**Who needs it and why**
Regional power and irrigation utilities carry tools, insulators and pipe to hillside sites with no road. They want an electric multirotor cargo drone that a two-person crew brings in its own vehicle. They buy by tender, so every figure below is checked at acceptance, and price decides between bids that pass.

**Load and flight**
- Payload 50 kg, hung from the crews' sling sets: four legs, shackle pins of 12 mm
- 2 km out loaded at 10 m/s and back empty on one charge, with a fifth of the charge left
- Full thrust at least 1.8 times the loaded weight, for gusts
- Flies planned routes and senses obstacles ahead
- Flies over unpopulated land only

**Size and mass**
- Packed, batteries in: within 1,200 x 950 x 950 mm
- Flying, over the turning rotors: within 3.5 x 3.5 m
- Ready to fly without payload: 60 kg at most
- Lifted by two people with the batteries out: 45 kg at most

**Handling and safety**
- One person makes it ready in 3 minutes, without tools
- No motor may start unless everything that was packed away is open and locked
- An arm, leg or blade is replaced on site in 30 minutes with hand tools
- Few different spare parts, supplied for ten years

**Surroundings**
- 0 to 40 °C, dust and rain; rinsed with a garden hose

**Must work with**
- The buyers' chargers for 18-cell lithium batteries, 68.4 V nominal

**Volume and cost**
- 1,000 a year
- Factory cost of EUR 6,500 at most, with batteries

# The design

## What 50 kg asks of the rotors
I design for 48 kg empty and 98 kg loaded. Each of four rotors then lifts 98 × 9.81 / 4 = 240 N in hover. I expect 1,650 rpm there and 2,450 rpm at most. Thrust grows with speed squared, so full thrust is 240 × (2,450 / 1,650)² = 530 N a rotor. This sizes arms, hinges and frame.

## Fitting the rotors into 3.5 m, and the aircraft into a vehicle

| Option | At the brief's limits | Result |
|---|---|---|
| Four 56 inch rotors | 4 × 1.59 = 6.4 m² of disc | chosen |
| Six rotors | three diameters must fit in 3.5 m: 1.17 m each with the tips touching, 6.4 m² | no more disc, two more arms, locks and motors |
| Eight rotors, paired on four arms | survives a failed motor; four more motors, controllers and blade pairs add 4 × 2.7 = 11 kg | uses up the mass margin, costs more |
| Arms that fold down | rotor 780 mm from a hinge 471 mm above ground | hits the ground |
| Arms that fold flat, front pair under rear pair | hinge planes 190 mm apart | chosen |
| One moulded carbon body | large tools; a cracked corner scraps the body | loses to a bolted frame on cost and repair |

The frame rises toward the tail. The front arms fold rearward and the rear arms fold forward above them. A front rotor stands 152 mm above its arm's axis at its highest. Its folded blades pass under the rear tube, whose underside lies 190 − 25 = 165 mm above that axis. Each arm swings 126°.

## A frame from stock
Two 30 x 60 x 2 aluminium box beams run between two 8 mm bulkheads. At full thrust with the load hung in the middle, a beam bends with 530 N × 0.82 m = 435 N m. Its section modulus is 5,300 mm³, so the stress is 82 MPa. Hollow dowels at the beam ends take the twist.

Four lugs, 8 mm thick with 16 mm eyes, take the shackles. If one lug caught the whole load at 3 g, the 12 mm pin would press on its eye with 1,470 N / 96 mm² = 15 MPa.

## Arms that must not fold in flight
The tube is carbon, 50 outside and 46 inside. At the socket's mouth it carries 530 N × 0.648 m = 343 N m, which is 99 MPa. Aluminium of that size would weigh 560 g against 320 g.

The fold pin is 12 mm hardened stainless. The moment at the hinge is 530 × 0.78 = 413 N m, and the cheeks' centres are 72 mm apart, so each takes 5.7 kN. Acting 11 mm from the bush's centre, that bends the pin with 63 N m, or 370 MPa.

Rotor torque tries to fold the arm, by 35 N m at peak. The rear motors also lean 3.5° so that their thrust helps to yaw the aircraft, which adds 530 × sin 3.5° × 0.78 = 25 N m. The lock therefore presses the arm's heel into two polyurethane pads with 1 kN, 61 mm from the pin: 60 N m. A hand lever drives a roller into a groove and past dead centre, so flight loads pull the lever shut. Its eccentric pin sets the preload and takes up wear.

One Hall switch senses the lever and a second senses the spread arm. The motor's controller needs both. One hinge serves all four corners, two of them upside down, which keeps the spares list short.

## Motors rated for the loaded hover
In hover the ideal power is 240 N × 7.9 m/s = 1.9 kW a rotor. With a rotor efficiency of 0.7 that is 2.7 kW at the shaft, or 15.6 N m at 173 rad/s. At 53 kg empty, which the pieces add up to, it is 15.6 × 103 / 98 = 16.4 N m. As the rotors' efficiency is a guess, I add a tenth: the bought outer-rotor motor kit gives 18 N m continuously at 40 °C. A stator 25 mm long would give 16 N m, so this one is 28 mm long. It fits a bell of the same height, so the rotor still folds under the rear tube. Full thrust needs 15.6 × 2.2 = 34.3 N m, and the controller holds the motor to 35 N m, for the rear locks' sake. At 45 rpm/V and 68.4 V it would run at 3,080 rpm unloaded, so direct drive reaches 2,450 rpm.

Two 6003 bearings carry the shaft. Lift passes from a screw and washer under the lower bearing, through the outer rings and their spacer, to a lip in the stator carrier.

A 0.29 kg blade, with its centre of mass near 0.29 m, pulls with 0.29 × 0.29 × 257² = 5.6 kN. A 10 mm shoulder bolt of class 12.9 takes this in double shear at 36 MPa, and in bending between hub and plate at about 220 MPa. The blades fold on these bolts.

## Energy in two packs
Loaded hover takes 4 × 2.7 / 0.88 = 12.3 kW, about 180 A. Two 18-cell packs of 15 Ah hold 2.05 kWh. Should the aircraft come out at 53 kg empty, power grows with mass to the power 1.5, to 13.3 kW loaded and 4.9 kW empty. With 260 s for each leg, the round trip takes 1.3 kWh. One pack would not do. Each weighs 6.75 kg and lifts out by a strap; either can supply 225 A, enough to land if the other fails. One connector then carries up to 13.3 kW / 68.4 V = 194 A, too much for one rated for 180 A, so all connectors between pack and board are rated for the full 225 A.

## Leads through a folding joint
Two power leads and a signal lead per arm are clamped in the hinge base and pass just inside the fold pin. The 20 mm of slack lies in the tube. A board under each cover feeds two arms; it sits under a gasketed lid with sealed plugs. An obstacle radar, a positioning receiver with two antennas, a radio and a flight controller are bought in.

## Pieces for 1,000 aircraft a year

| Pieces | Material | Process and what it asks |
|---|---|---|
| Beams, cross tubes | 6061-T6 | sawn, drilled in jigs |
| Bulkheads, lugs, deck ribs | 6061-T6 | laser-cut 8 mm plate |
| Landing tubes | 6061-T6, 28 x 1.5 | bent in one plane |
| Arm sockets, levers, leg sockets, motor mounts, bells, hubs | 6061-T6 | forged with draft, then machined on fits |
| Hinge bases | 7075-T6 | forged, milled |
| Stator carriers, bearing spacers | 6061-T6 | turned |
| Fold pins, lever pins, rollers, shafts | stainless 420 | headed or turned, hardened or toughened, ground |
| Trays, shelves, radar bracket | 5052-H32 | laser-cut, bent |
| Pods, arm rests, feet, tube clamps, lids, pack latches, lead clamps | PA6-GF30 | moulded: draft, even walls |
| Lever catches | PA6 | moulded |
| Beam plugs, hub plates | 6061-T6 | milled |
| Power boards | FR4, heavy copper | etched, assembled |
| Pads, gaskets | foam | laser-cut |
| Covers, hinge liners | ASA, 2.2 mm | moulded, drawn vertically |
| Arm tubes, blades, motor kits, packs, other electronics | as supplied | bought |

Four copies an aircraft make 4,000 hinge forgings a year, enough to share a die's cost. The frame needs no large tool.

## Assembly and service
The frame is bolted first, then the trays and landing gear, then the electronics. Each arm is built on the bench, pinned to its base and plugged in, and the covers close over the plugs. To change an arm, the crew removes the covers at that end, the lead clamp, the plug, one clip and the fold pin.

## Check against the brief
- **Payload and slings:** the four lugs take 50 kg and the shackle pins, met by calculation: 15 MPa at 3 g on one lug, against a yield of about 240 MPa, and 16 mm eyes for 12 mm pins. Hovering with 50 kg takes 16.4 of the motors' 18 N m at 53 kg empty; their heating is to be tested.
- **Round trip:** 36% of the charge left by estimate; to be tested.
- **Thrust:** about 2.1 times the loaded weight; to be tested.
- **Planned routes, obstacles:** equipment fitted; to be tested.
- **Unpopulated land only:** the design depends on this. A failed motor brings the aircraft down.
- **Packed:** about 1,075 x 830 x 830 mm of 1,200 x 950 x 950 mm, met.
- **Flying:** about 3.07 x 3.11 m of 3.5 x 3.5 m, met.
- **Mass:** 48 kg by design; adding up the pieces gives nearer 53 kg. The limit is 60 kg, met either way.
- **Two-person lift:** 35 to 40 kg without packs, of 45 kg allowed, met.
- **Ready in 3 minutes:** no tools needed; time to be tested, with all eight blades opened and locked by hand.
- **Start interlock:** partly met. Two switches per arm bar that arm's own motor until arm and lock are right; barring all four motors is left to the flight controller's arming check, to be tested. Missed for the blades, which have no switch or lock; rotation throws them open. Each blade needs a catch that locks it open and a sensor that bars all four motors until it has; how to read it on the rotor has to be worked out. The model below has neither catch nor sensor, and both must go in before it is released.
- **Repair in 30 minutes:** to be tested.
- **Few spares:** met for hinge, lock and motor, which are alike at all corners; partly for the rest, with three kinds of arm tube, two of blade and four of leg socket. Ten years' supply is a matter for the contract.
- **Temperature, dust, rain, hose:** boards, plugs and avionics sealed; motors open so that they drain; to be tested. Water could short the packs or the motor controllers' screw terminals, so the packs are bought sealed to IP65, against a hose, and the terminals lie under the controller's own gasketed cover, with a seal round each lead.
- **Chargers:** 18 cells, 68.4 V, met; whether the packs' connector and switched output suit the buyers' chargers is to be tested.
- **1,000 a year:** processes chosen for it; not shown until cycle times and the suppliers' capacity are worked out.
- **Cost:** not costed. Four rotors, the common hinge, stock beams and shared forgings serve it, but whether it keeps to EUR 6,500 is open: pieces and assembly must be costed before release.

Weak spots that are still open:
- At full power the rear locks have no preload to spare, and creep in the pads takes some away. They need more preload, or the rear motors a lower torque limit.
- The landing tubes have no dampers and bend first in a hard landing. I still have to work out the sink speed that they bear; if it is too low, they need a thicker wall or dampers.
- With the packs out and only the front arms spread, the aircraft is nose-heavy. The frame weighs about 15 kg and each pair of arms 12.2 kg, so the centre of mass lies (15 × 40 + 12.2 × 757 + 12.2 × 334) / 39.4 = 353 mm ahead of the model's origin. Front feet at 346 mm would let it tip, so the landing tubes carry them at 434 mm, within the packed length. On ground that falls by more than about 8° toward the nose it can still tip. The buyers must tell how steep their sites are; steeper ones need the front feet farther forward. Packs go in first, and the rear arms open first.

design.py (build123d, millimetres) builds the pieces and their assembly, and ends with product, the parts list, where each made piece names the folder of its shop programs. Part 1 of 4:

FILE: design.py
"""Folding cargo quadcopter for 50 kg: four 56 inch rotors on carbon arms, two 18-cell packs. It stands folded."""

import functools
import math

from build123d import *


# Sizes are in the aircraft's own axes: x to the nose, y to the left, z up from the floor.
CRAFT = Rot(0, 0, -90)
LOW, HIGH = (Align.CENTER, Align.CENTER, Align.MIN), (Align.CENTER, Align.CENTER, Align.MAX)
SIDES = (-1, 1)
CLEAR = {2.5: 2.9, 3: 3.4, 4: 4.5, 5: 5.5, 6: 6.6, 8: 9}
PITCH = {2.5: 0.45, 3: 0.5, 4: 0.7, 5: 0.8, 6: 1, 8: 1.25, 10: 1.5}
LEAD_IN, DRILL_POINT, JIG_POINT = 0.4, 140, 118
MOULD_DRAFT, LEAST_DRAFT, MOULD_WALL, INSIDE_CORNER = 1, 0.6, 3, (1.2, 30)  # a flat of that size fills a crease that turns by that angle or more
FORGE_DRAFT, FORGE_STOCK, FORGE_FILLET = (3.2, 6), 1.2, 2.5  # draft outside and inside

# Frame: two box beams that fall toward the nose, between two bulkheads
BEAM_W, BEAM_H, BEAM_WALL, BEAM_R = 30, 60, 2, 2
BEAM_Y, BEAM_MID, BEAM_PITCH = 160, (34, 523), 12
BULKHEAD_T = 8
BULKHEAD_Z, BULKHEAD_WINDOW = {"front": (-42, 42), "rear": (-54, 42)}, 94
LEAD_WINDOW, LINK_WINDOW = (0, 20, 46, 28), (-80, 46, 32, 26)  # y, z, width, height: the first passes a plug, the second is open above
WINDOW_R, GROMMET_WALL, GROMMET_LIP = 6, 1, 2
PLUG_LENGTH, PLUG_PLAY, PLUG_SCREW_Z, PLUG_SINK, PLUG_BOLTS = 86, 0.4, 15, 4.5, (38, 74)
PLUG_DOWEL, PLUG_DOWEL_SEAT, PLUG_DOWEL_HOLE = (8.4, 12, 10), 6, 12.1  # hollow dowels round the screws take the beam's twist: bore, outside, length
TRAY_BOLTS, SLEEVE_D = (56, 116), {6: 10, 8: 12}  # from each end of the beam
LUG_AT, LUG_T, LUG_W, LUG_DROP, LUG_EYE = (-28, 42), 8, 32, 46, 16
REST_AT, REST_W, REST_BOLT, REST_FOOT, REST_HEEL, REST_WELL = {"front": 92, "rear": -78}, 34, 15, 4.4, 29, 12
# A rest's jaws are stiff, ribbed hooks, each on a short spring of the cradle's wall; they hold the folded tube with about 100 N
CLIP_WALL, CLIP_SPRING, CLIP_MOUTH, CLIP_OPEN, CLIP_FLARE = 3.4, (128, 164), 62, 4.5, 3  # the spring's ends and the lip lie at these angles round the tube
CLIP_LIP, CLIP_BACK, CLIP_SHOULDER = (14, 28), 33, (50, 27)  # length and angle of the lead-in; the bracket behind the tube's axis
CLIP_JAW = [(26, 33, 1.5), (14, 37, 12), (-13, 40, 8), (-25, 32, 3)]  # from tip to heel, about the tube's axis
CLIP_POCKET = [(22.5, 30.9, 1.5), (13, 34, 9), (-12, 37, 5), (-21.5, 31, 1.5), (-17, 25, 1.5), (-2, 34, 29), (13, 27.5, 3)]

# Arm hinges: pin centre (x, y, z), and how far the pin leans inward
PIN = {"front": (358, 241, 471), "rear": (-284, 227, 584)}
PIN_LEAN_BACK, PIN_LEAN_IN = 7, {"front": -3, "rear": 1.5}
MOTOR_ROLL = {"front": 0, "rear": 3.5}  # about the tube: spread, each rotor's thrust yaws the aircraft the same way as its torque does
SPREAD, FOLD = 51, 126
ARM_LENGTH, ARM_OFFSET = 780, 16
TUBE_D, TUBE_BORE = 50, 46
PIN_D, BUSH_D, BUSH_L, BUSH_FLANGE = 12, 14, 12, 20
BASE_BACK, BASE_CHANNEL, BASE_STOP, BASE_Y = -56, -51, -39, (31, 120)
BASE_HALF, CHEEK_Z, CHANNEL_Z, CHEEK_POCKET, CHEEK_R, CHEEK_LEAD = 41, 31.1, 13, 4, 18, (5, 1.2)
BASE_BOLT_Y, BASE_BOLT_Z, BASE_DOWEL_Y, DOWEL_D, DOWEL_DEPTH = (42, 108), 24, 95, 6, 9
CLAMP_Y, CLAMP_SCREW, CLAMP_T, ARM_LEAD_D, ARM_LEAD_Z = (48, 114), (82, 20), 3, 6.5, 6  # the leads' clamp in the base's groove
SOCKET_R, SOCKET_NECK, SOCKET_SEAT, SOCKET_END, SOCKET_THROAT = 30, 58, 52, 132, 42
FORK_Z, FORK_NECK, FORK_ROOT, KNUCKLE_R, KNUCKLE_BOSS = 19, 15, 40, 15, 24
EAR_V, EAR_Z, EAR_SCREW_V, EAR_SCREWS, SLIT, SLIT_START = -26, 10, -19, (84, 120), 4.5, 66
SOCKET_BOLT, SOCKET_FLAT = 102, 29
SOCKET_POCKETS = {5: [(22, -8), (45, -8), (45, 34), (22, 34)], 3: [(-39, 7), (-17, 1), (-17, 21), (-39, 20)]}  # by depth

# Lock: the lever drives its roller down a flank of the base and over dead centre. That draws the tongue into two pads with 1 kN,
# which is 60 N m on the arm, and flight loads pull the lever shut. A lever that is not shut springs open, and its switch bars the motor.
ROLLER_R, ROLLER_ANGLE, ROLLER_D, ROLLER_GROOVE, ROLLER_END = 48, 121.5, 10, 8, 39
OVER_CENTRE, FLANK, FLANK_R = 2.5, 5.8, 3
BAR_ANGLE, BAR_UNDERCUT, BAR_FLANK = 28, 6, 4.6  # an arm swung out with its lever latched stops at a tooth, which leaves the catch unloaded
STOP_PAD, STOP_PAD_SEAT, STOP_PAD_Z, STOP_PAD_SQUEEZE = (12, 3), (13, 2.2), 23.5, 0.6
LEVER_PIN_D, LEVER_HALF, LEVER_HUB, LEVER_GRIP, LEVER_SLOT, LEVER_END = 10, 28, FORK_Z - 0.2, 10, 7, 112
LEVER_TAPER, LEVER_STEP = (-14, 16), [(-90, 25), (-13, 30.5, 10), (18, 48)]  # from the block to the grip; where the hub, inside the socket, meets the block
JOURNAL_D, STEM_D, STEM_END, ECCENTRIC, PIN_KEY = 12, 8, -24.5, 0.5, (5, 4)  # turning the lever's eccentric pin sets the preload and takes up wear
LEVER_RANGE = 14  # the roller is free from 13, and the stop acts before a front lever meets the nose cover
STEM_SCREW, STEM_SINK, STEM_THREAD = 5, 11.2, 13.5
STOP_D, STOP_L, STOP_R, STOP_ANGLE = 4, 55, 20, 10
SPRING_WIRE, SPRING_R, SPRING_SEAT = 1.4, 6.4, (16, 14)
SWITCH_X, SWITCH, MAGNET = 46, (6, 9), (6, 3)
FOLD_SWITCH_AT, FOLD_MAGNET = (8, 24), (6, 5)  # a second switch bars the motor until the spread arm brings it over a magnet in the base
# A pegged catch keeps the shut lever down, until the thumb pushes it aside with 16 N
CATCH_X, CATCH_Z, CATCH_T, CATCH_W, CATCH_FOOT = (20, 36, 56, 64, 74), (11, 17, 26), 2.8, 18, 3
CATCH_HOOK, CATCH_BARB, CATCH_OPEN = 8.3, 2.5, 6.5
CATCH_SCREWS, CATCH_PEGS, CATCH_FIX_Z, PEG = (31, 45), (24, 52), 22, (3, 3.5)
PIN_FILLET = 0.3  # under a pin's head
RUN, TIGHT = 0.04, 0.02  # running play, taken off the pins; what the hole of a bought pin or bearing is under size

# Motor, in its own axes: x outward along the tube, z up from the tube's axis
MOUNT_X, MOUNT_TOP, MOUNT_HALF, MOUNT_R, MOUNT_WING, MOUNT_EAR = (-128, 36), 34, 38, 28, 22, -11
MOUNT_SHOULDER, TUBE_CHAMFER = 3, 0.5
TUBE_END, TUBE_BOLT, TUBE_PORT, PORT_D, MOUNT_SCREWS, MOUNT_SCREW_Y = -40, -60, -104, 22, (-108, -52), 32
DRIVER, DRIVER_SCREWS, DRIVER_FLUTES = (48, 76, 32), (17, 17), (6, 15, 24)
BEARING, BEARING_RINGS, BEARING_Z = (17, 35, 10), (22.8, 28.6), (32, 74)  # 6003
STATOR_D, STATOR_BORE, STATOR_Z, AIR_GAP, RING_D = 138, 100, (61, 89), 0.6, 148
CARRIER_FOOT, CARRIER_NECK, CARRIER_SCREW_R, CARRIER_WINDOW = (84, 6), 46, 36, (23.5, 46.5)
SHAFT_SEAT, SHAFT_PRESS, SHAFT_HEAD, WAVE_HIGH, BOND = 22, 0.06, (28, 3), 0.9, 0.05
BELL_D, BELL_Z, BELL_CEILING, BELL_BOSS, BELL_CROWN = 151, (55, 101), 98.5, 60, 109
SPIGOT_D, SPIGOT_TOP = 32, 121  # the bell grips the shaft over one diameter, and centres the hub
VENTS, VENT_SIZE, VENT_Z, BELL_SCREW_Z, BELL_SCREW = 14, (22, 6), 94.5, 84, (2.5, 4)
HUB_WING, HUB_TOP, HUB_PLATE_T, HUB_R, HUB_BOSS, HUB_SCREWS, BLADE_PIVOT = 115, 134, 7, 18, (48, 44), (16, 14), 45
HUB_EYE_D, HUB_EYE_AT = 7, (6.5, 128.5)
ROOT_R, ROOT_PLAY, PIVOT_D, PIVOT_L, PIVOT_THREAD = 17, 0.1, 10, 30, 13  # the bolt's shoulder bears in hub and plate
PIVOT_WASHER, PIVOT_WASHER_SEAT = (8.4, 16, 1.6), 17  # the nut clamps a steel washer, sunk in the plate, on the shoulder
# A blade swings on a bronze bush between two wide thrust washers; a wave spring in its root gives 0.3 N m of friction
BLADE_BUSH, THRUST_T, BLADE_WAVE, WAVE_SEAT = (16, 18), 1.5, (17, 24, 0.4), (25, 0.9)
ROOT_Z, ROOT_T = HUB_WING + THRUST_T, HUB_TOP - HUB_WING - 2 * THRUST_T - ROOT_PLAY
BLADE_FOLDED = {"front": (5, 0.5), "rear": (8, 1)}  # inner and outer blade, turned outward from the tube
BLADE_SWING, BLADE_SPARE = 108.5, {"front": 2, "rear": 0}  # from straight to the hub; from folded to the other blade
POD_WALL, POD_SEAM, POD_LAP, POD_MOUTH, DRAFT = 2, 31, 1.8, 136, 0.015
POD_SCREWS = [(0, -31, MOUNT_WING), (0, 31, MOUNT_WING), (-82, 33, MOUNT_EAR)]
POD_EYE_D, POD_EYE_AT, POD_EYE_DEPTH = 9, (-58, 68, 22), 16
# Pod: half outlines (x, y) at each height
POD_BELT = [(-122, 43), (-82, 52), (-24, 82), (36, 77), (73, 45), (85, 16)]
POD_RINGS = {-37: [(-104, 26), (-78, 30), (-20, 38), (24, 40), (54, 30), (66, 12)],
             -14: [(-118, 42), (-80, 48), (-22, 72), (32, 69), (68, 42), (81, 15)],
             30: POD_BELT, 34: POD_BELT,
             52: [(-121, 42), (-76, 44), (-22, 72), (31, 67), (63, 39), (73, 14)]}
POD_CHIN = {-43: [(26, 22), (52, 20), (60, 9)], -31: [(12, 31), (54, 28), (65, 12)]}
# Blade stations: span from the pivot, leading edge, chord, thickness, pitch, height of the leading edge
BLADE = [(12, 15, 30, 13, 0, 0), (36, 17, 36, 13, 3, 1), (70, 24, 68, 11, 14, 6), (130, 30, 104, 9, 20, 12), (250, 30, 97, 7.5, 15, 13),
         (400, 24, 80, 5.5, 11, 6), (540, 15, 62, 4, 8, -7), (615, 9, 52, 3, 8, -19), (652, 2, 44, 2.4, 8, -29), (666, -6, 34, 1.6, 8, -35)]

# Landing gear: each side tube is bent in one plane, which leans out from the beam's underside
LEG_D, LEG_WALL, LEG_BEND, LEG_SPLAY = 28, 1.5, 70, 9.6
LEG_PATH = [(302, 402), (590, 22), (287, 22), (153, 144), (-147, 144), (-290, 22), (-415, 22), (-489, 185), (-278, 512)]  # x, z of the corners
FOOT_X, TEE_Z = (434, -345), (112, 94)  # the front feet stand ahead of the centre of mass with only the front arms spread and the packs out
LEG_SOCKET_T, LEG_SOCKET_BOSS, LEG_SOCKET_WEB, LEG_SOCKET_DEPTH, LEG_BOLT, LEG_WINDOW = 22, 36, 4, 56, 26, 16
SLEEVE_R, SPLIT = 18, 0.6
TEE_LENGTH, TEE_REACH, TEE_SCREWS, CROSS_D, CROSS_GAP = 48, 74, [(24, -23), (24, 23), (58, 0)], 28, 17
TEE_EAR = [(4, 18), (22, 31, 7), (33, 26, 6), (46, 12)]
FOOT_W, FOOT_HALF, FOOT_SCREW_Y, FOOT_BOSS, FOOT_LUG = 26, 26, 21, (12, 2.5), 4.6
TAPPING_HOLE, TAPPING_BOSS = 3.3, 8.6

# Battery packs stand upright between the beams. They go in before the arms are spread, and the rear arms are spread first.
PACK, PACK_AT, PACK_DROP, PACK_PLAY = (135, 236, 180), {"front": 184, "rear": -155}, 60, 0.5
HANDLE, PACK_GROOVE = (20, 250, 38, 3), (118, 3, 8)
PACK_LEADS, PACK_LEAD_D, PACK_LEAD_L = 37, 9.5, 155
PACK_KEY, PACK_KEY_Z = (6, 12), (20, 60)  # a rib lets the pack in one way round only
PACK_PAD, PACK_PAD_Y, PACK_SEAT = (80, 14, 3), 102, 2  # foam, squeezed to the seat, presses the pack against its latches
SHEET, SHEET_BEND, CLINCH_HOLE = 2, 2.5, 5.4
TRAY_SIDE, TRAY_END, TRAY_FLARE = (120, 90), (226, 82), (16, 30)  # width and height of the walls; length and angle of the lead-in
LATCH_W, LATCH_T, LATCH_BARB, LATCH_SCREWS = 60, 4.4, 2.5, (20, 133)
PACK_PLUG = {"front": (338, 566), "rear": (-214, 650)}  # x, and z of the shelf under the socket
SHELF_SHEET = 3, 4  # thickness and bend radius
SHELF_W, SHELF_END, SHELF_BOLTS = 96, {"front": 364, "rear": -194}, (36, 30)
PACK_SOCKET, PLUG_H, PLUG_SCREW_Y, SHELF_SLOT = (24, 52, 18), 40, 34, (23, 46)

# Electronics, on a tray outside each bulkhead
DECK, DECK_NOTCH, DECK_Z = (142, 186, 14), 44, {"front": -36, "rear": -20}
RIB, RIB_Y, RIB_T, RIB_SCREWS, RIB_BOLTS = [(0, 0), (85, 0), (84, -14, 3), (46, -14, 20), (14, -28, 6), (0, -28)], 77, 8, (24, 78), (-7, -21)
BOARD, BOARD_AT, BOARD_HOLES, BOARD_LIFT = (76, 136, 2), 50, (33, 63), 6
HEADERS = {"pack": (-24, 0, 0), "link": (2, 0, 0), "right": (-15, -44, 90), "left": (-15, 44, -90)}  # x, y, turn; plus is at a header's own +y
HEADER, HEADER_NECK, STRAIGHT_H, ELBOW_H, ELBOW_REACH = (22, 44), (18, 40, 24), 18, 14, 15
POWER_PITCH, LEAD_HOLE, SLEEVE, KEY_SLEEVE = 14, 7, (10, 8), (5, 5.5)  # the contacts' sleeves: diameter, length; the signal pins' sleeve: diameter, x
BOARD_PORTS, PORT = {"radio": (30, -21), "radar": (30, -7), "bus": (30, 7), "throttle": (30, 21)}, (12, 8, 22)  # flange, neck, height
LID, LID_WALL, LID_CEILING, LID_BOSS, GASKET_T, GASKET_GAP = (86, 146, 24.5), 3, 22, 8, 2, 1.4
UNIT_X, PAD, POSTS, POST_Y = 118, (42, 48, 3), (100, 130), 77
CONTROLLER, RADIO, RECEIVER = (46, 73, 18), (46, 52, 20), (46, 70, 16)
RADAR, RADAR_AT, RADAR_SCREWS, RADAR_FIX = (22, 94, 86), (478, 359), (350, 363), (426, 24)
LAMP, LAMP_X, LAMP_HOLE = (22, 70, 5), -264, 8

# Covers are moulded, and drawn along z. A rib is y, then (x, z) from the inner end over the top, or under the bottom, to the outer end.
COVER_WALL, SIDE_DRAFT, SEAM_GAP, CREASE, SHARP = 2.2, 0.055, 0.6, 3, 42
NOSE_SEAM, NOSE_SEAM_MID = 462, 451
NOSE_UPPER = [(40, (228, 440), (267, 590), (385, 584), (447, 560), (499, 527), (519, 482), (521.5, 440)),
              (64, (228, 440), (267, 596), (368, 591), (432, 570), (497, 535), (519, 483), (521.5, 440)),
              (86, (228, 440), (267, 588), (364, 582), (428, 560), (489, 526), (503, 483), (505.5, 440)),
              (150, (228, 440), (267, 567), (338, 559), (386, 536), (443, 503), (471, 478), (473.5, 440)),
              (172, (228, 440), (267, 567), (335, 554), (385, 533), (434, 508), (460, 478), (462.5, 440)),
              (209, (228, 440), (267, 565), (350, 546), (398, 528), (441, 509), (451, 482), (453.5, 440))]
NOSE_LOWER = [(47, (300, 475), (320, 372), (467, 372), (503, 426), (520.5, 444), (522.5, 475)),
              (55, (300, 475), (320, 368), (472, 368), (513, 430), (520.5, 446), (522.5, 475)),
              (64, (300, 475), (320, 368), (473, 368), (514, 432), (521, 450), (522.5, 475)),
              (86, (300, 475), (320, 379), (468, 379), (493, 432), (504, 461), (505, 475)),
              (172, (300, 475), (320, 404), (441, 404), (453, 436), (461, 461), (462, 475)),
              (208.5, (300, 475), (320, 410), (429, 408), (443, 438), (452, 461), (453, 475))]
NOSE_NOTCH = [(385, 40), (368, 64), (340, 150), (272, 172), (256, 176)]  # x, y
NOSE_WINDOW = [(262, 521), (301, 515), (345, 522), (404, 521), (432, 506), (438, 492), (439, 461), (431, 429), (370, 424)]  # x, z
SEAM_STEP, CHIN_EDGE, CHIN_NOTCH = (66, 82), [(335, 104), (382, 116)], (464, 496, 50)
# A black liner shuts each window behind its hinge: outlines (x, y) at each height, and its edge seen from the side
LINER = {419: [(398, 153), (424, 178), (428, 215)], 462: [(402, 150), (432, 174), (443, 215)], 540: [(404, 145), (437, 171), (449, 215)]}
LINER_EDGE, LINER_Y, LINER_SCREWS = [(322, 410), (322, 426.5), (344.5, 429.5, 2), (346, 530), (398, 521), (436, 503), (450, 490), (450, 410)], 202, [(394, 165), (412, 178)]
# Each pair of covers is screwed through the tray: the lower by four wells, the upper by four standoffs
STANDOFF, STANDOFF_STUD, STANDOFF_FLATS, INSERT, BOSS_D, BOSS_CORE = {"front": 110, "rear": 150}, 6, 8, (5, 8), 9.6, 3.6
WELL_D, WELL_TAPER, WELL_FLOOR = 10, 6.5, 2.5
TAIL_SEAM = 645
TAIL_UPPER = [(70, (-240, 600), (-249, 744), (-370, 726), (-450, 697), (-488, 662), (-492, 600)),
              (108, (-232, 600), (-240, 712), (-365, 692), (-440, 676), (-470, 658), (-474, 600)),
              (122, (-231, 600), (-236, 673), (-345, 673), (-425, 671), (-460, 656), (-464, 600)),
              (131, (-206, 600), (-234, 673), (-343, 673), (-420, 672), (-455, 656), (-459, 600)),
              (146, (-163, 600), (-168, 673), (-340, 673), (-412, 676), (-446, 655), (-450, 600)),
              (176, (-163, 600), (-168, 673), (-340, 673), (-398, 684), (-425, 654), (-429, 600)),
              (197, (-163, 600), (-168, 671), (-337, 671), (-398, 681), (-411, 653), (-415, 600))]
TAIL_LOWER = [(70, (-236, 660), (-256, 542), (-452, 542), (-482, 600), (-489, 644), (-490, 660)),
              (122, (-236, 660), (-256, 546), (-432, 550), (-454, 600), (-461, 644), (-462, 660)),
              (176, (-236, 660), (-256, 556), (-402, 566), (-418, 600), (-426, 644), (-427, 660)),
              (195.5, (-236, 660), (-256, 560), (-394, 570), (-404, 600), (-412, 644), (-413, 660))]
TAIL_SKIRT, SKIRT_Y, TUB_EDGE = [(-246, TAIL_SEAM), (-213, 612)], 139, [(-270, 98), (-372, 110)]
LINK_CLIP = (7.6, 9.4, 12, 17)  # P-clip: bore and outer radius, width, height over its bolt
ANTENNA_AT, ANTENNA = (-265, 158), (22, 36)  # the antenna's size
DOME = {660: (28, 11), 673.5: (27, 11), 678: (23, 10), 717: (16, 7), 719: (14, 6)}  # the boss over it: half width and corner at each height


def polar(r, angle, about=(0, 0)):
    return about[0] + r * math.cos(math.radians(angle)), about[1] + r * math.sin(math.radians(angle))


def corner(before, at, after, r):
    """Where an arc of radius r leaves the line into a corner, its middle, and where it joins the line out of it."""
    a, b = (before - at).normalized(), (after - at).normalized()
    half = math.radians(a.get_angle(b)) / 2
    return at + a * (r / math.tan(half)), at + (a + b).normalized() * (r / math.sin(half) - r), at + b * (r / math.tan(half))


def rounded(points, closed=True):
    """A wire through corners (x, y) or (x, y, radius)."""
    spots = [Vector(p[0], p[1]) for p in points]
    turns = [corner(spots[k - 1], spots[k], spots[(k + 1) % len(spots)], p[2]) if len(p) > 2 else (spots[k],) for k, p in enumerate(points)]
    edges = []
    for k, turn in enumerate(turns):
        if len(turn) > 1:
            edges.append(Edge.make_three_point_arc(*turn))
        if (closed or k + 1 < len(turns)) and (turns[(k + 1) % len(turns)][0] - turn[-1]).length > 1e-6:
            edges.append(Edge.make_line(turn[-1], turns[(k + 1) % len(turns)][0]))
    return Wire(edges)


def prism(points, plane, start, end, mode=Mode.ADD):
    """Extrudes an outline, drawn on a plane, between two heights over that plane."""
    return extrude(plane.offset(start) * Face(rounded(points)), end - start, dir=plane.z_dir, mode=mode)


def drafted(outline, plane, start, end, angle=MOULD_DRAFT, mode=Mode.ADD, radius=0):
    """As prism, but the outline narrows by an angle on its way from start to end, where its edge may have a radius."""
    anticlockwise = sum(p[0] * q[1] - p[1] * q[0] for p, q in zip(outline, [*outline[1:], outline[0]])) > 0
    solid = Solid.extrude_taper(Face(rounded(outline if anticlockwise else outline[::-1])), (0, 0, abs(end - start)), angle)
    if radius:
        solid = solid.fillet(radius, solid.faces().sort_by(Axis.Z)[-1].edges())
    solid = plane.offset(start) * (solid if end > start else solid.mirror(Plane.XY))
    if mode != Mode.PRIVATE:
        add(solid, mode=mode)
    return solid


def parted(outline, plane, half, angle=MOULD_DRAFT):
    """A body that is drafted both ways from its parting plane."""
    first, second = [drafted(outline, plane, 0, k * half, angle, Mode.PRIVATE) for k in SIDES]
    return first + second


def oblong(x, y, *radius):
    """The outline between two x and two y."""
    return [(x[0], y[0], *radius), (x[1], y[0], *radius), (x[1], y[1], *radius), (x[0], y[1], *radius)]


def cone(place, d, length, angle=MOULD_DRAFT):
    """A boss or a mould's pin, which widens from its tip at a place, along z."""
    return place * Solid.make_cone(d / 2, d / 2 + length * slope(angle), length)


def cored(places, d, depth):
    """Moulded holes that go down from each place; d is their mean diameter."""
    return add([cone(place * Pos(0, 0, -depth), d - depth * slope(LEAST_DRAFT), depth, LEAST_DRAFT) for place in places], mode=Mode.SUBTRACT)


def slope(angle):
    return math.tan(math.radians(angle))


def turned(points, mode=Mode.ADD):
    """Revolves an outline of (radius, z) about z."""
    return revolve(Plane.XZ * Face(rounded(points)), Axis.Z, mode=mode)


def holes(places, d, depth, lead=0.0, point=0):
    """Holes that go down from each place, with a lead-in, and with the drill's point if they are blind."""
    tip = d / 2 / slope(point / 2) if point else 0
    mouth = [(d / 2 + lead, 0), (d / 2, -lead)] if lead else [(d / 2, 0)]
    hole = Solid.revolve(Plane.XZ * Face(rounded([(0, 0), *mouth, (d / 2, -depth), (0, -depth - tip)])), 360, Axis.Z)
    return add([place * hole for place in places], mode=Mode.SUBTRACT)


def facing(point, way):
    """A place at a point, with its z along a direction."""
    return Plane(point, z_dir=way).location


def inset(ribs, wall):
    """Closed ribs of (x, y, z), moved in by a wall's thickness."""
    grid, count, inner = [[Vector(p) for p in rib] for rib in ribs], len(ribs[0]), []
    normal = lambda rib: sum((rib[k - 1].cross(rib[k]) for k in range(count)), Vector()).normalized()
    sense = 1 if normal(grid[0]).dot(sum(grid[-1], Vector()) - sum(grid[0], Vector())) > 0 else -1
    for i, rib in enumerate(grid):
        cap = normal(rib) * (sense * (1 if i == 0 else -1))
        inner.append([])
        for k, p in enumerate(rib):
            normals = [(grid[i + di][k] - p).cross(rib[(k + dk) % count] - p).normalized() * (sense * di * dk) for di in SIDES for dk in SIDES if 0 <= i + di < len(grid)]
            step = Vector()
            for _ in range(40):
                step += sum((n * (wall - step.dot(n)) for n in normals), Vector()) * 0.3
                if i in (0, len(grid) - 1):
                    step += cap * (wall - step.dot(cap))
            inner[-1].append(p + step)
    return inner


def faceted(ribs, wall=0.0):
    """The ruled body through closed ribs; with wall, the room inside it."""
    return Solid.make_loft([Wire.make_polygon(rib) for rib in (inset(ribs, wall) if wall else ribs)], ruled=True)


def toward(p, q, by=CREASE):
    return p + (q - p).normalized() * by


def eased(rows, by=CREASE, over=SHARP):
    """Rows of points, with a small flat across each crease that turns by more than an angle."""
    sharp = {k for row in rows for k in range(1, len(row) - 1) if (row[k] - row[k - 1]).get_angle(row[k + 1] - row[k]) > over}
    return [[q for k, p in enumerate(row) for q in ((toward(p, row[k - 1], by), toward(p, row[k + 1], by)) if k in sharp else (p,))] for row in rows]


def eased_room(ribs, wall):
    """The room inside a faceted body, with a flat in each corner."""
    ribs = [rib[1:-1] for rib in eased([[rib[-1], *rib, rib[0]] for rib in inset(ribs, wall)], *INSIDE_CORNER)]
    ribs = [*zip(*eased([*zip(*ribs)], *INSIDE_CORNER))]
    end = lambda rib, near: [[toward(p, sum(rib, Vector()) / len(rib), INSIDE_CORNER[0]) for p in rib], [toward(p, q, INSIDE_CORNER[0]) for p, q in zip(rib, near)]]
    return faceted([*end(*ribs[:2]), *ribs[1:-1], *end(ribs[-1], ribs[-2])[::-1]])


def cover_body(table, wall=0.0):
    """A cover's whole body from the ribs of one side; the outer rib lies in the drafted side wall, and its edge is bevelled."""
    *half, edge = [[Vector(x, rib[0], z) for x, z in rib[1:]] for rib in table]
    inward = [(q - p).normalized().cross(Vector(0, 1, 0)) for p, q in zip(edge, edge[1:])]
    inward = [n * math.copysign(1, inward[0].X * (edge[-1].X - edge[0].X)) for n in inward]
    ends = [Vector(math.copysign(CREASE, n.X), 0, 0) for n in (inward[0], inward[-1])]
    steps = [ends[0], *[(a + b) * (CREASE / (1 + a.dot(b))) for a, b in zip(inward, inward[1:])], ends[1]]
    leaning = lambda rib: [p - Vector(0, SIDE_DRAFT * abs(p.Z - edge[0].Z), 0) for p in rib]
    half += [[toward(p, q) for p, q in zip(leaning(edge), half[-1])], leaning([p + step for p, step in zip(edge, steps)])]
    half = eased([*zip(*eased([*zip(*half[:-1])])), half[-1]])
    return faceted([[(p.X, -p.Y, p.Z) for p in rib] for rib in half[::-1]] + half, wall)


def both_sides(points):
    """An outline from the (x, y) of its left half."""
    return [*points, *[(p[0], -p[1], *p[2:]) for p in points[::-1]]]


ALONG_Y = Plane((0, 0, 0), x_dir=(1, 0, 0), z_dir=(0, -1, 0))  # outlines of (x, z), heights toward -y
ALONG_X = Plane.YZ  # outlines of (y, z), heights toward +x

# Where the main parts lie
ENDS = {"front": 1, "rear": -1}
CORNERS = [(end, side) for end in ENDS for side in SIDES]
ARM_NAMES = ["front right", "front left", "rear right", "rear left"]
BEAM = Pos(BEAM_MID[0], 0, BEAM_MID[1]) * Rot(0, BEAM_PITCH, 0)
BULKHEAD = {end: Pos(x, 0, z) * Rot(0, -PIN_LEAN_BACK, 0) for end, (x, y, z) in PIN.items()}
MITRE = BEAM_PITCH + PIN_LEAN_BACK
UPRIGHT = [BULKHEAD[end] * Pos(0, side * PIN[end][1], 0) * Rot(side * PIN_LEAN_IN[end], 0, 0) for end, side in CORNERS]
FLIP = [Rot(180 * (ENDS[end] * side > 0), 0, 0) for end, side in CORNERS]  # one hinge serves all corners, two of them upside down
BASES = [up * Rot(0, 0, 180 * (end == "rear")) * flip for up, flip, (end, side) in zip(UPRIGHT, FLIP, CORNERS)]
ARMS = [base * Rot(0, 0, -SPREAD - FOLD) for base in BASES]
MOTORS = [arm * Pos(ARM_LENGTH, ARM_OFFSET, 0) * flip * Rot(side * MOTOR_ROLL[end], 0, 0) for arm, flip, (end, side) in zip(ARMS, FLIP, CORNERS)]
ROLLER = polar(ROLLER_R, ROLLER_ANGLE)
LEVER_PIN = polar(-ROLLER_R, ROLLER_ANGLE - 90, ROLLER)
JOURNAL = polar(ECCENTRIC, ROLLER_ANGLE, LEVER_PIN)
STOP_PIN = polar(STOP_R, STOP_ANGLE, LEVER_PIN)
TURNS = [-ENDS[end] * side for end, side in CORNERS]  # 1: anticlockwise from above
BLADES = [motor * Pos(0, way * BLADE_PIVOT, ROOT_Z + ROOT_T / 2) * Rot(0, 0, 180 - turn * BLADE_FOLDED[end][way == turn])
          for motor, turn, (end, side) in zip(MOTORS, TURNS, CORNERS) for way in SIDES]


def seen_from(frame, place):
    return frame.inverse() * place


def beam_end(end):
    """How far along the beam its axis meets a bulkhead."""
    p = seen_from(BEAM, BULKHEAD[end] * Pos(ENDS[end] * (BASE_BACK - BULKHEAD_T), 0, 0)).position
    return p.X + p.Z * math.tan(math.radians(MITRE))


BEAM_END = {end: beam_end(end) for end in ENDS}
LEGS = [BEAM * Pos(0, side * BEAM_Y, -BEAM_H / 2) * Rot(90 + side * LEG_SPLAY, 0, 0) for side in SIDES]


def in_leg(x, z):
    """A point of the side view, in the plane of the landing tube."""
    p = seen_from(BEAM, Pos(x, 0, z)).position
    return Vector(p.X, (p.Z + BEAM_H / 2) / math.cos(math.radians(LEG_SPLAY)))


LEG = [in_leg(*p) for p in LEG_PATH]


def along_leg(k, axis, value):
    """The point of the landing tube's k-th straight at that x or z, and the straight's direction."""
    share = (value - LEG_PATH[k][axis]) / (LEG_PATH[k + 1][axis] - LEG_PATH[k][axis])
    return LEG[k] + (LEG[k + 1] - LEG[k]) * share, (LEG[k + 1] - LEG[k]).normalized()


def point(place, *p):
    return (place * Pos(*p)).position


def way(place, *d):
    return point(place, *d) - place.position


def tee_frame(end, side):
    """A T-clamp's axes, x along the cross tube; and the angle from there to the landing tube."""
    leg = LEGS[side > 0]
    at, along = along_leg(2 if end == "front" else 4, 1, TEE_Z[end == "rear"])
    inward, along = Vector(0, -side, 0), way(leg, *along)
    return Plane(point(leg, *at), x_dir=inward, z_dir=inward.cross(along)).location, inward.get_angle(along)


def rest_frame(end, side):
    """An arm rest's axes: y outward from the beam, z toward the folded tube."""
    origin = point(BEAM, REST_AT[end], side * (BEAM_Y + BEAM_W / 2), 0)
    up = way(BULKHEAD[end], 0, 0, -ENDS[end])
    return Plane(origin, x_dir=Vector(0, side, 0).cross(up), z_dir=up).location


def tube_at_rest(end):
    """Where the folded tube's axis crosses its rest."""
    arm = seen_from(rest_frame(end, -1), ARMS[CORNERS.index((end, -1))])
    start, along = point(arm, 0, ARM_OFFSET, 0), way(arm, 1, 0, 0)
    return start - along * (start.X / along.X)


TEES = [tee_frame(*c)[0] for c in CORNERS]
RESTS = [rest_frame(*c) for c in CORNERS]
FEET = [Plane(point(LEGS[side > 0], *at), x_dir=way(LEGS[side > 0], *along), z_dir=(0, 0, 1)).location
        for end, side in CORNERS for at, along in [along_leg(1 if end == "front" else 5, 0, FOOT_X[end == "rear"])]]
LEG_ENDS = {"front": (LEG[0], (LEG[1] - LEG[0]).normalized()), "rear": (LEG[-1], (LEG[-2] - LEG[-1]).normalized())}
PLUGS = [BEAM * Pos(BEAM_END[end], side * BEAM_Y, 0) * Rot(0, 180 * (end == "rear"), 0) for end, side in CORNERS]
PLUG_FACE = Rot(0, 90 - MITRE, 0)
PACKS = {end: Pos(point(BEAM, at, 0, 0)) * Pos(0, 0, -PACK_DROP) * Rot(0, 0, 180 * (end == "rear")) for end, at in PACK_AT.items()}
TRAYS = {end: pack * Pos(0, 0, -PACK_SEAT) for end, pack in PACKS.items()}
TRAY_AT = {end: [BEAM_END[end] - ENDS[end] * s for s in TRAY_BOLTS] for end in ENDS}
FACES = {end: BULKHEAD[end] * Rot(0, 0, 180 * (end == "rear")) * Pos(BASE_BACK, 0, 0) for end in ENDS}  # x outward from the bulkhead
DECKS = {end: face * Pos(0, 0, DECK_Z[end]) for end, face in FACES.items()}
BOARDS = {end: deck * Pos(BOARD_AT, 0, BOARD_LIFT) for end, deck in DECKS.items()}
UP, DOWN = Rot(0, 0, 0), Rot(180, 0, 0)


def grid(x, y):
    return [(i * x, k * y) for i in SIDES for k in SIDES]


def tapped(places, d, depth):
    """Blind threads, with the tap drill two pitches deeper."""
    holes(places, d - PITCH[d], depth + 2 * PITCH[d], point=DRILL_POINT)
    holes(places, d, depth)


# Frame


def beam_cross_holes():
    """Bolts across a beam: x, z, thread, and whether a sleeve keeps the walls apart."""
    rests = [seen_from(BEAM, rest_frame(end, -1) * Pos(0, 0, k * REST_BOLT)).position for end in ENDS for k in SIDES]
    return [*[(x, 0, 6, k == 1) for end in ENDS for k, x in enumerate(TRAY_AT[end])], *[(x, 0, 8, True) for x in LUG_AT], *[(p.X, p.Z, 6, True) for p in rests]]


def side_beam(side):
    lean = math.tan(math.radians(MITRE)) * BEAM_H
    with BuildPart() as beam:
        with BuildSketch(ALONG_X.offset(BEAM_END["rear"] - lean)):
            RectangleRounded(BEAM_W, BEAM_H, BEAM_R)
            Rectangle(BEAM_W - 2 * BEAM_WALL, BEAM_H - 2 * BEAM_WALL, mode=Mode.SUBTRACT)
        extrude(amount=BEAM_END["front"] - BEAM_END["rear"] + 2 * lean)
        prism([(BEAM_END["rear"] + lean, -BEAM_H), (BEAM_END["front"] + lean, -BEAM_H), (BEAM_END["front"] - lean, BEAM_H), (BEAM_END["rear"] - lean, BEAM_H)], ALONG_Y, -BEAM_W, BEAM_W, Mode.INTERSECT)
        holes([Pos(BEAM_END[end] - ENDS[end] * s, 0, BEAM_H / 2) for end in ENDS for s in PLUG_BOLTS], CLEAR[8], BEAM_H)
        for x, z, d, sleeve in beam_cross_holes():
            inner = [facing((x, -side * BEAM_W / 2, z), (0, -side, 0))]
            holes(inner, CLEAR[d], BEAM_W)
            if sleeve:
                holes(inner, SLEEVE_D[d] + 0.2, BEAM_W / 2)
    return beam.part


def make_side_beam_right():
    return side_beam(-1)


def make_side_beam_left():
    return side_beam(1)


def make_beam_plug():
    w, h = (BEAM_W - PLUG_PLAY) / 2 - BEAM_WALL, (BEAM_H - PLUG_PLAY) / 2 - BEAM_WALL
    lean = math.tan(math.radians(MITRE)) * h
    with BuildPart() as plug:
        prism([(-PLUG_LENGTH, 2 - h), (2 - PLUG_LENGTH, -h), (lean, -h), (-lean, h), (2 - PLUG_LENGTH, h), (-PLUG_LENGTH, h - 2)], ALONG_Y, -w, w)
        for k in SIDES:
            prism([(-PLUG_BOLTS[0] - 8, k * 8, 4.5), (-PLUG_BOLTS[0] - 8, k * (h - 4), 4.5), (8 - PLUG_BOLTS[1], k * (h - 4), 4.5), (8 - PLUG_BOLTS[1], k * 8, 4.5)], ALONG_Y, -w, w, Mode.SUBTRACT)
        holes([Pos(-s, 0, h) for s in PLUG_BOLTS], CLEAR[8], 2 * h)
        holes([facing((-TRAY_BOLTS[0], w, 0), (0, 1, 0))], CLEAR[6], 2 * w)
        screws = [PLUG_FACE * Pos(k * PLUG_SCREW_Z, 0, 0) for k in SIDES]
        tapped(screws, 8, 24)
        holes(screws, PLUG_DOWEL[1] - TIGHT, PLUG_DOWEL_SEAT, LEAD_IN)
    return plug.part


def on_bulkhead(end):
    """A bulkhead's own axes: z outward, from its inner face."""
    return FACES[end] * Plane((-BULKHEAD_T, 0, 0), x_dir=(0, 1, 0), z_dir=(1, 0, 0)).location


def bulkhead(end):
    low, high = BULKHEAD_Z[end]
    corners = [k for k, c in enumerate(CORNERS) if c[0] == end]
    spot = lambda place, *p: tuple(point(seen_from(on_bulkhead(end), place), *p))[:2]
    tip = sorted([spot(BASES[corners[0]], BASE_BACK, BASE_Y[0], k * BASE_HALF) for k in SIDES], key=lambda p: p[1])
    half = [(abs(tip[0][0]), min(tip[0][1], low + 2), 4), (abs(tip[1][0]) - 4, tip[1][1], 4)]
    rib = DECK_Z[end] - SHEET
    heel = rib + RIB[-1][1] - 1
    ear = [(RIB_Y - 20, low, 5), (RIB_Y - 10, heel, 3), (RIB_Y + 10, heel, 3), (RIB_Y + 20, low, 5)] * (heel < low)
    half = [*ear, (BEAM_Y - 30, low), *half, (BEAM_Y - 60, high)]
    with BuildPart() as plate:
        prism([*half, *[(-p[0], *p[1:]) for p in half[::-1]]], Plane.XY, 0, BULKHEAD_T)
        with BuildSketch():
            for y, z, w, h in [LEAD_WINDOW, *[LINK_WINDOW] * (end == "rear")]:
                with Locations((y, z)):
                    RectangleRounded(w, h, WINDOW_R)
            with Locations((0, (low + 8 - 14) / 2)):
                RectangleRounded(BULKHEAD_WINDOW, -low - 8 - 14, 8)
        extrude(amount=BULKHEAD_T, mode=Mode.SUBTRACT)
        top = lambda spots: [Pos(*p, BULKHEAD_T) for p in spots]
        for k in corners:
            holes(top(spot(BASES[k], BASE_BACK, y, s * BASE_BOLT_Z) for y in BASE_BOLT_Y for s in SIDES), CLEAR[8], BULKHEAD_T)
            holes(top(spot(BASES[k], BASE_BACK, BASE_DOWEL_Y, s * BASE_BOLT_Z) for s in SIDES), DOWEL_D + 0.05, BULKHEAD_T)
            holes(top(spot(PLUGS[k] * PLUG_FACE, s * PLUG_SCREW_Z, 0, 0) for s in SIDES), PLUG_DOWEL_HOLE, BULKHEAD_T, PLUG_SINK - (PLUG_DOWEL_HOLE - CLEAR[8]) / 2)
        holes(top((k * RIB_Y, rib + z) for k in SIDES for z in RIB_BOLTS), CLEAR[4], BULKHEAD_T)
        holes(top((k * SHELF_BOLTS[0], SHELF_BOLTS[1]) for k in SIDES), 5, BULKHEAD_T)
    return plate.part


def make_front_bulkhead():
    return bulkhead("front")


def make_rear_bulkhead():
    return bulkhead("rear")


def make_load_lug():
    with BuildPart() as lug:
        with BuildSketch():
            SlotCenterPoint((0, -LUG_DROP / 2), (0, 0), LUG_W)
            Circle(CLEAR[8] / 2, mode=Mode.SUBTRACT)
            with Locations((0, -LUG_DROP)):
                Circle(LUG_EYE / 2, mode=Mode.SUBTRACT)
        extrude(amount=LUG_T)
    return lug.part


def bent(corners, plane, start, end, sheet=SHEET, radius=SHEET_BEND):
    """A strip of sheet, from the corners of its middle line."""
    middle = rounded([(*p, radius + sheet / 2) if 0 < k < len(corners) - 1 else p for k, p in enumerate(corners)], False)
    first = Vector(corners[1]) - Vector(corners[0])
    across = Vector(-first.Y, first.X).normalized() * (sheet / 2)
    section = Face(Wire.make_polygon([Vector(corners[0]) + across * i + Vector(0, 0, z) for i, z in ((-1, start), (1, start), (1, end), (-1, end))]))
    return plane * Solid.sweep(section, middle)


def tray_holes():
    """Where the bolts of either pack's place meet the tray's side wall."""
    return [(p.X, p.Z) for end in ENDS for x in TRAY_AT[end] for p in [seen_from(TRAYS[end], BEAM * Pos(x, 0, 0)).position]]


def pack_tray(flare):
    x, y, z = (PACK[0] + SHEET) / 2 + PACK_PLAY, BEAM_Y - (BEAM_W + SHEET) / 2, -SHEET / 2
    wall = [(x, z), *[(x, TRAY_END[1])] * bool(flare), polar(TRAY_FLARE[0], 90 - flare, (x, TRAY_END[1]))]
    with BuildPart() as tray:
        add(bent([(-y, TRAY_SIDE[1]), (-y, z), (y, z), (y, TRAY_SIDE[1])], ALONG_X, -TRAY_SIDE[0] / 2, TRAY_SIDE[0] / 2))
        add(bent([*[(-a, b) for a, b in wall[::-1]], *wall], ALONG_Y, -TRAY_END[0] / 2, TRAY_END[0] / 2))
        with BuildSketch():
            with GridLocations(1, 100, 1, 2):
                RectangleRounded(84, 76, 12)
        extrude(amount=-SHEET, mode=Mode.SUBTRACT)
        with BuildSketch(ALONG_X):
            with Locations(*[(k * 60, TRAY_END[1] / 2) for k in SIDES]):
                with GridLocations(48, 1, 2, 1):
                    RectangleRounded(36, 50, 8)
        extrude(amount=x + SHEET, both=True, mode=Mode.SUBTRACT)
        slot, floor = PACK_KEY[1] / 2 + 2, PACK_KEY_Z[0] - 4
        prism([(-slot, floor, 4), (slot, floor, 4), (slot, PACK[2]), (-slot, PACK[2])], ALONG_X, -x - TRAY_FLARE[0], SHEET - x, Mode.SUBTRACT)
        holes([facing((px, y + SHEET, pz), (0, 1, 0)) for px, pz in tray_holes()], CLEAR[6], 2 * (y + SHEET))
        holes([Pos(p) for p in grid(*LATCH_SCREWS)], CLINCH_HOLE, SHEET)
    return tray.part


def make_pack_tray():
    return pack_tray(TRAY_FLARE[1])


def make_pack_pad():
    with BuildPart() as pad:
        with BuildSketch():
            RectangleRounded(*PACK_PAD[:2], 3)
        extrude(amount=PACK_PAD[2])
    return pad.part


LATCH_SEAT = LATCH_T - LATCH_SCREWS[0] * slope(LEAST_DRAFT)


def make_pack_latch():
    """Both thumbs spread a pack's two latches, with 17 N each, while the fingers lift it."""
    y, z, high = PACK[1] / 2 + PACK_PLAY, PACK_SEAT + PACK_GROOVE[0], PACK_GROOVE[2]
    tip, back, toe = PACK[1] / 2 - LATCH_BARB, y + LATCH_T, LATCH_SCREWS[1] + 6
    with BuildPart() as latch:
        add(parted([(y, -1), (toe, -1), (toe, LATCH_T, 1), (back, LATCH_T, 3), (back, z - 4, 4), (back - 2, z + 2, 4), (back - 0.5, z + 12, 6), (y + 9, z + 26, 1), (y + 5, z + 26, 1),
                    (PACK[1] / 2, z + 13), (PACK[1] / 2, z + high - 0.5), (tip, z + 1), (tip, z), (y, z)], ALONG_X, LATCH_W / 2, LEAST_DRAFT))
        split(bisect_by=Plane.XY)
        add([cone(Pos(k * LATCH_SCREWS[0], LATCH_SCREWS[1], LATCH_T) * DOWN, CLEAR[4], LATCH_T) for k in SIDES], mode=Mode.SUBTRACT)
    return latch.part


def rest_wells(end, more=0):
    """The ways to a rest's two bolts, from outside."""
    return [cone(facing((0, REST_FOOT - more, k * REST_BOLT), (0, 1, 0)), REST_WELL + 2 * more, tube_at_rest(end).Y + TUBE_D, LEAST_DRAFT) for k in SIDES]


def clip_frame(end):
    """In a rest's section: x from the tube's axis, the way that the arm swings out."""
    tube = tube_at_rest(end)
    return Pos(tube.Y, tube.Z) * Rot(0, 0, -ENDS[end] * PIN_LEAN_IN[end])


def arm_rest(end):
    """A closed, ribbed bracket on the beam, with two jaws that spring over the folded tube. The cradle flares to both faces, since the tube crosses askew."""
    tube, r, wall = tube_at_rest(end), TUBE_D / 2 + 0.2, MOULD_WALL
    about_tube = lambda points, hand: [(*tuple(point(clip_frame(end), p[0], hand * p[1]))[:2], *p[2:]) for p in points]
    (heel, root), back, (shoulder, high) = CLIP_SPRING, -CLIP_BACK, CLIP_SHOULDER
    lip = lambda s: polar(s, CLIP_LIP[1], polar(r, CLIP_MOUTH))
    spring = [(*polar(r + CLIP_WALL, heel), 2), (*polar((r + CLIP_WALL) / math.cos(math.radians(root - heel) / 2), (heel + root) / 2), r - 6), (*polar(r + CLIP_WALL, root), 1.5)]
    jaw = [lip(-6), (*lip(CLIP_LIP[0]), 1.5), *CLIP_JAW, *spring, (back, polar(r + CLIP_WALL, root)[1] + 1, 1.5), (back, high, 3)]
    outline = [(-1, -REST_HEEL), (REST_FOOT + 10, -REST_HEEL, 6), *about_tube([*jaw[:-1], (back, high + 10, 12)], -1)[::-1], *about_tube([*jaw, (-shoulder, high, 6)], 1), (-1, REST_HEEL)]
    neck = both_sides([(back - wall, -5.5, 3), (-r - CLIP_WALL, -5.5, 1.5)])
    pocket = [(REST_FOOT, wall - REST_HEEL, 1.5), (REST_FOOT + 8.5, wall - REST_HEEL, 3), *about_tube([(back - wall, -high - 9, 9), *neck, (back - wall, high - wall, 1.5), (2 - shoulder, high - wall, 3)], 1),
              (REST_FOOT, REST_HEEL + 2, 1.5)]
    with BuildPart() as pockets:
        for k in SIDES:
            for shape in (pocket, *[about_tube(CLIP_POCKET, hand) for hand in SIDES]):
                drafted(shape, ALONG_X, k * REST_W / 2, k * wall / 2, radius=wall / 3)
        add(rest_wells(end, wall), mode=Mode.SUBTRACT)
    with BuildPart() as rest:
        add(parted(outline, ALONG_X, REST_W / 2, LEAST_DRAFT))
        split(bisect_by=Plane.XZ, keep=Keep.BOTTOM)
        add([*pockets.part.solids(), *rest_wells(end)], mode=Mode.SUBTRACT)
        add([cone(facing((0, tube.Y, tube.Z), (k, 0, 0)), 2 * r, REST_W, CLIP_FLARE) for k in SIDES], mode=Mode.SUBTRACT)
        add([cone(facing((0, 0, k * REST_BOLT), (0, 1, 0)), CLEAR[6], REST_FOOT) for k in SIDES], mode=Mode.SUBTRACT)
    return rest.part


def make_front_arm_rest():
    return arm_rest("front")


def make_rear_arm_rest():
    return arm_rest("rear")


# Landing gear


def make_landing_tube():
    path = rounded([(p.X, p.Y, LEG_BEND) if 0 < k < len(LEG) - 1 else (p.X, p.Y) for k, p in enumerate(LEG)], False)
    with BuildPart() as tube:
        with BuildSketch(Plane(LEG[0], z_dir=LEG_ENDS["front"][1])):
            Circle(LEG_D / 2)
            Circle(LEG_D / 2 - LEG_WALL, mode=Mode.SUBTRACT)
        sweep(path=path)
        holes([Pos(at + out * LEG_BOLT + Vector(0, 0, LEG_D)) for at, out in LEG_ENDS.values()], CLEAR[6], 2 * LEG_D)
    return tube.part

def leg_socket(end, side):
    at, out = LEG_ENDS[end]
    across, a = Vector(-out.Y, out.X) * ENDS[end], BEAM_END[end]
    boss = [tuple(at + out * s + across * (k * LEG_SOCKET_BOSS / 2))[:2] for s, k in ((-5, 1), (LEG_SOCKET_DEPTH, 1), (LEG_SOCKET_DEPTH, -1), (-5, -1))]
    if end == "front":
        knee = tuple(at + out * (LEG_SOCKET_DEPTH - 12) - across * (LEG_SOCKET_BOSS / 2))[:2]
        edge = [(a - 90, 6), (a + 4, 6), (a + 4, -25, 6.5), *boss[:3], (*knee, 6.5), (a - 4, -98, 10), (a - 72, -110, 10)]
        pocket, window = [(a - 76, -36, 6.5), (a - 12, -36, 6.5), (a + 6, -76, 6.5), (a - 8, -90, 6.5), (a - 65, -100, 6.5)], (a - 56, -70)
    else:
        knee = tuple(at + out * 14 - across * (LEG_SOCKET_BOSS / 2))[:2]
        edge = [(a + 90, 6), (a + 20, 6), (a + 20, -19, 6.5), (a - 38, -27, 6.5), *boss[:3], (*knee, 10), (a + 10, -48, 20), (a + 90, -32, 8)]
        pocket = window = None
    beam = seen_from(LEGS[side > 0], BEAM * Pos(0, side * BEAM_Y, -BEAM_H / 2))
    with BuildPart() as socket:
        prism(edge, Plane.XY, -LEG_SOCKET_T / 2, LEG_SOCKET_T / 2)
        prism(boss, Plane.XY, -LEG_SOCKET_BOSS / 2, LEG_SOCKET_BOSS / 2)
        if pocket:
            for k in SIDES:
                prism(pocket, Plane.XY, *sorted((k * LEG_SOCKET_WEB / 2, k * LEG_SOCKET_T / 2)), Mode.SUBTRACT)
            holes([Pos(*window, LEG_SOCKET_WEB)], LEG_WINDOW, 2 * LEG_SOCKET_WEB)
        with Locations(beam * Pos(a, 0, 0)):
            Box(4 * PLUG_LENGTH, 2 * LEG_SOCKET_BOSS, 20, align=LOW, mode=Mode.SUBTRACT)
        tapped([beam * Pos(a - ENDS[end] * s, 0, 0) for s in PLUG_BOLTS], 8, 22)
        holes([facing(at + out * LEG_SOCKET_DEPTH, out)], LEG_D + 0.2, LEG_SOCKET_DEPTH, 0.8)
        holes([Pos(at + out * LEG_BOLT + Vector(0, 0, LEG_SOCKET_BOSS / 2))], CLEAR[6], LEG_SOCKET_BOSS)
    return socket.part


def make_front_leg_socket_right():
    return leg_socket("front", -1)


def make_front_leg_socket_left():
    return leg_socket("front", 1)


def make_rear_leg_socket_right():
    return leg_socket("rear", -1)


def make_rear_leg_socket_left():
    return leg_socket("rear", 1)


def cross_length(end):
    return 2 * (abs(tee_frame(end, 1)[0].position.Y) - CROSS_GAP)


def cross_tube(end):
    with BuildPart() as tube:
        with BuildSketch(ALONG_X):
            Circle(CROSS_D / 2)
            Circle(CROSS_D / 2 - LEG_WALL, mode=Mode.SUBTRACT)
        extrude(amount=cross_length(end))
        holes([Pos(x, 0, CROSS_D) for x in (TEE_SCREWS[2][0] - CROSS_GAP, cross_length(end) + CROSS_GAP - TEE_SCREWS[2][0])], CLEAR[5], 2 * CROSS_D)
    return tube.part


def make_front_cross_tube():
    return cross_tube("front")


def make_rear_cross_tube():
    return cross_tube("rear")


TEE_SEATS = (4.6, 4.6, SLEEVE_R - 1.5)


def tee_bores(end):
    """The seats of both tubes, which run into each other."""
    return [Rot(0, 0, tee_frame(end, 1)[1]) * Rot(0, 90, 0) * Pos(0, 0, -TEE_LENGTH) * Solid.make_cylinder(LEG_D / 2, 2 * TEE_LENGTH),
            Rot(0, 90, 0) * Pos(0, 0, 4) * Solid.make_cylinder(CROSS_D / 2, 2 * TEE_REACH)]


def tee_half(end, hand):
    sleeve = lambda r, start, stop: Rot(0, 90, 0) * Pos(0, 0, start) * Solid.make_cylinder(r, stop - start) & parted(oblong((start, stop), (-2 * r, 2 * r)), Plane.XY, 2 * r)
    with BuildPart() as tee:
        add([Rot(0, 0, tee_frame(end, 1)[1]) * sleeve(SLEEVE_R, -TEE_LENGTH / 2, TEE_LENGTH / 2), sleeve(SLEEVE_R - 0.5, 0, TEE_REACH)])
        drafted(both_sides(TEE_EAR), Plane.XY, 0, TEE_SEATS[0], 2)
        add(tee_bores(end), mode=Mode.SUBTRACT)
        split(bisect_by=Plane.XY.offset(SPLIT / 2))
        for (x, y), seat in zip(TEE_SCREWS, TEE_SEATS):
            add([cone(Pos(x, y, 0), CLEAR[5], SLEEVE_R), cone(Pos(x, y, seat), 10.5, SLEEVE_R)], mode=Mode.SUBTRACT)
        if hand < 0:
            mirror(about=Plane.XY, mode=Mode.REPLACE)
    return tee.part


def make_front_tee():
    return tee_half("front", 1)


def make_front_tee_cap():
    return tee_half("front", -1)


def make_rear_tee():
    return tee_half("rear", 1)


def make_rear_tee_cap():
    return tee_half("rear", -1)


FOOT_SIDE = Plane((0, 0, 0), x_dir=(0, 0, 1), z_dir=(1, 0, 0))  # outlines of (z, y)


def foot_body(wall=0):
    """The foot without its seat; with wall, the room inside it."""
    floor, half = wall - LEG_PATH[1][1], FOOT_HALF - wall
    side = prism(both_sides([(floor, 9 - wall / 3, 2), (0.7 * wall - 14, 19 - 0.6 * wall, 4), (0.7 * wall - 11, half - 0.3, 2), (0, half)]), FOOT_SIDE, -FOOT_W, FOOT_W, Mode.PRIVATE)
    return side & drafted(oblong((wall - FOOT_W / 2, FOOT_W / 2 - wall), (-2 * half, 2 * half)), Plane.XY, 0, floor - 1, mode=Mode.PRIVATE)


def make_foot():
    """Hollow; its end walls and a rib cradle the tube."""
    floor = -LEG_PATH[1][1]
    with BuildPart() as room:
        add(foot_body(MOULD_WALL))
        drafted(oblong((-MOULD_WALL / 2, MOULD_WALL / 2), (-2 * FOOT_HALF, 2 * FOOT_HALF)), Plane.XY, floor, 0, mode=Mode.SUBTRACT)
        add([cone(Pos(0, k * FOOT_SCREW_Y, 0) * DOWN, TAPPING_BOSS, -floor) for k in SIDES], mode=Mode.SUBTRACT)
    with BuildPart() as foot:
        add(foot_body())
        add(room.part, mode=Mode.SUBTRACT)
        split(bisect_by=Plane.XY.offset(-SPLIT / 2), keep=Keep.BOTTOM)
        Cylinder(LEG_D / 2, 2 * FOOT_W, rotation=(0, 90, 0), mode=Mode.SUBTRACT)
        cored([Pos(0, k * FOOT_SCREW_Y, 0) for k in SIDES], TAPPING_HOLE, 10)
    return foot.part


def make_foot_cap():
    top = SLEEVE_R + FOOT_BOSS[1]
    with BuildPart() as cap:
        Cylinder(SLEEVE_R, 2 * FOOT_W, rotation=(0, 90, 0))
        drafted(oblong((-FOOT_W / 2, FOOT_W / 2), (-FOOT_HALF, FOOT_HALF)), Plane.XY, 0, top, mode=Mode.INTERSECT)
        drafted(oblong((4 - FOOT_W / 2, FOOT_W / 2 - 4), (-FOOT_HALF, FOOT_HALF), 5), Plane.XY, 0, FOOT_LUG)
        add(cone(Pos(0, 0, top) * DOWN, FOOT_BOSS[0], top, 2))
        Cylinder(LEG_D / 2, 2 * FOOT_W, rotation=(0, 90, 0), mode=Mode.SUBTRACT)
        add(cone(Pos(0, 0, top - MOULD_WALL) * DOWN, FOOT_BOSS[0] - 2 * MOULD_WALL, top, 2), mode=Mode.SUBTRACT)
        split(bisect_by=Plane.XY.offset(SPLIT / 2))
        for k in SIDES:
            add([cone(Pos(0, k * FOOT_SCREW_Y, 0), CLEAR[4], top), cone(Pos(0, k * FOOT_SCREW_Y, FOOT_LUG), 8.6, top)], mode=Mode.SUBTRACT)
    return cap.part


# Arm hinge. The base has x outward from the bulkhead and y inboard; socket and lever have x along the arm.

BASE_SECTION = [(BASE_BACK, BASE_HALF), (45, BASE_HALF), (45, CHEEK_Z), (BASE_STOP, CHEEK_Z), (BASE_STOP, CHANNEL_Z), (BASE_CHANNEL, CHANNEL_Z)]
TONGUE_AT = (Rot(0, 0, -SPREAD) * Pos(LEVER_PIN)).position  # in the base, with the arm spread
TONGUE_R = TONGUE_AT.X - (BASE_STOP - STOP_PAD_SEAT[1] + STOP_PAD[1] - STOP_PAD_SQUEEZE)
STOP_PAD_SEATS = [facing((BASE_STOP, TONGUE_AT.Y, k * STOP_PAD_Z), (1, 0, 0)) for k in SIDES]
FOLD_MAGNET_SEAT = Rot(0, 0, -SPREAD) * Pos(*FOLD_SWITCH_AT, CHEEK_POCKET - BASE_HALF) * DOWN
CHEEK_GAP = both_sides([(-CHEEK_R - 4 * CHEEK_LEAD[0], CHEEK_Z + 5 * CHEEK_LEAD[1]), (CHEEK_LEAD[0] - CHEEK_R, CHEEK_Z), (BASE_Y[1] + 20, CHEEK_Z)])  # y, z; it flares where the arm goes in
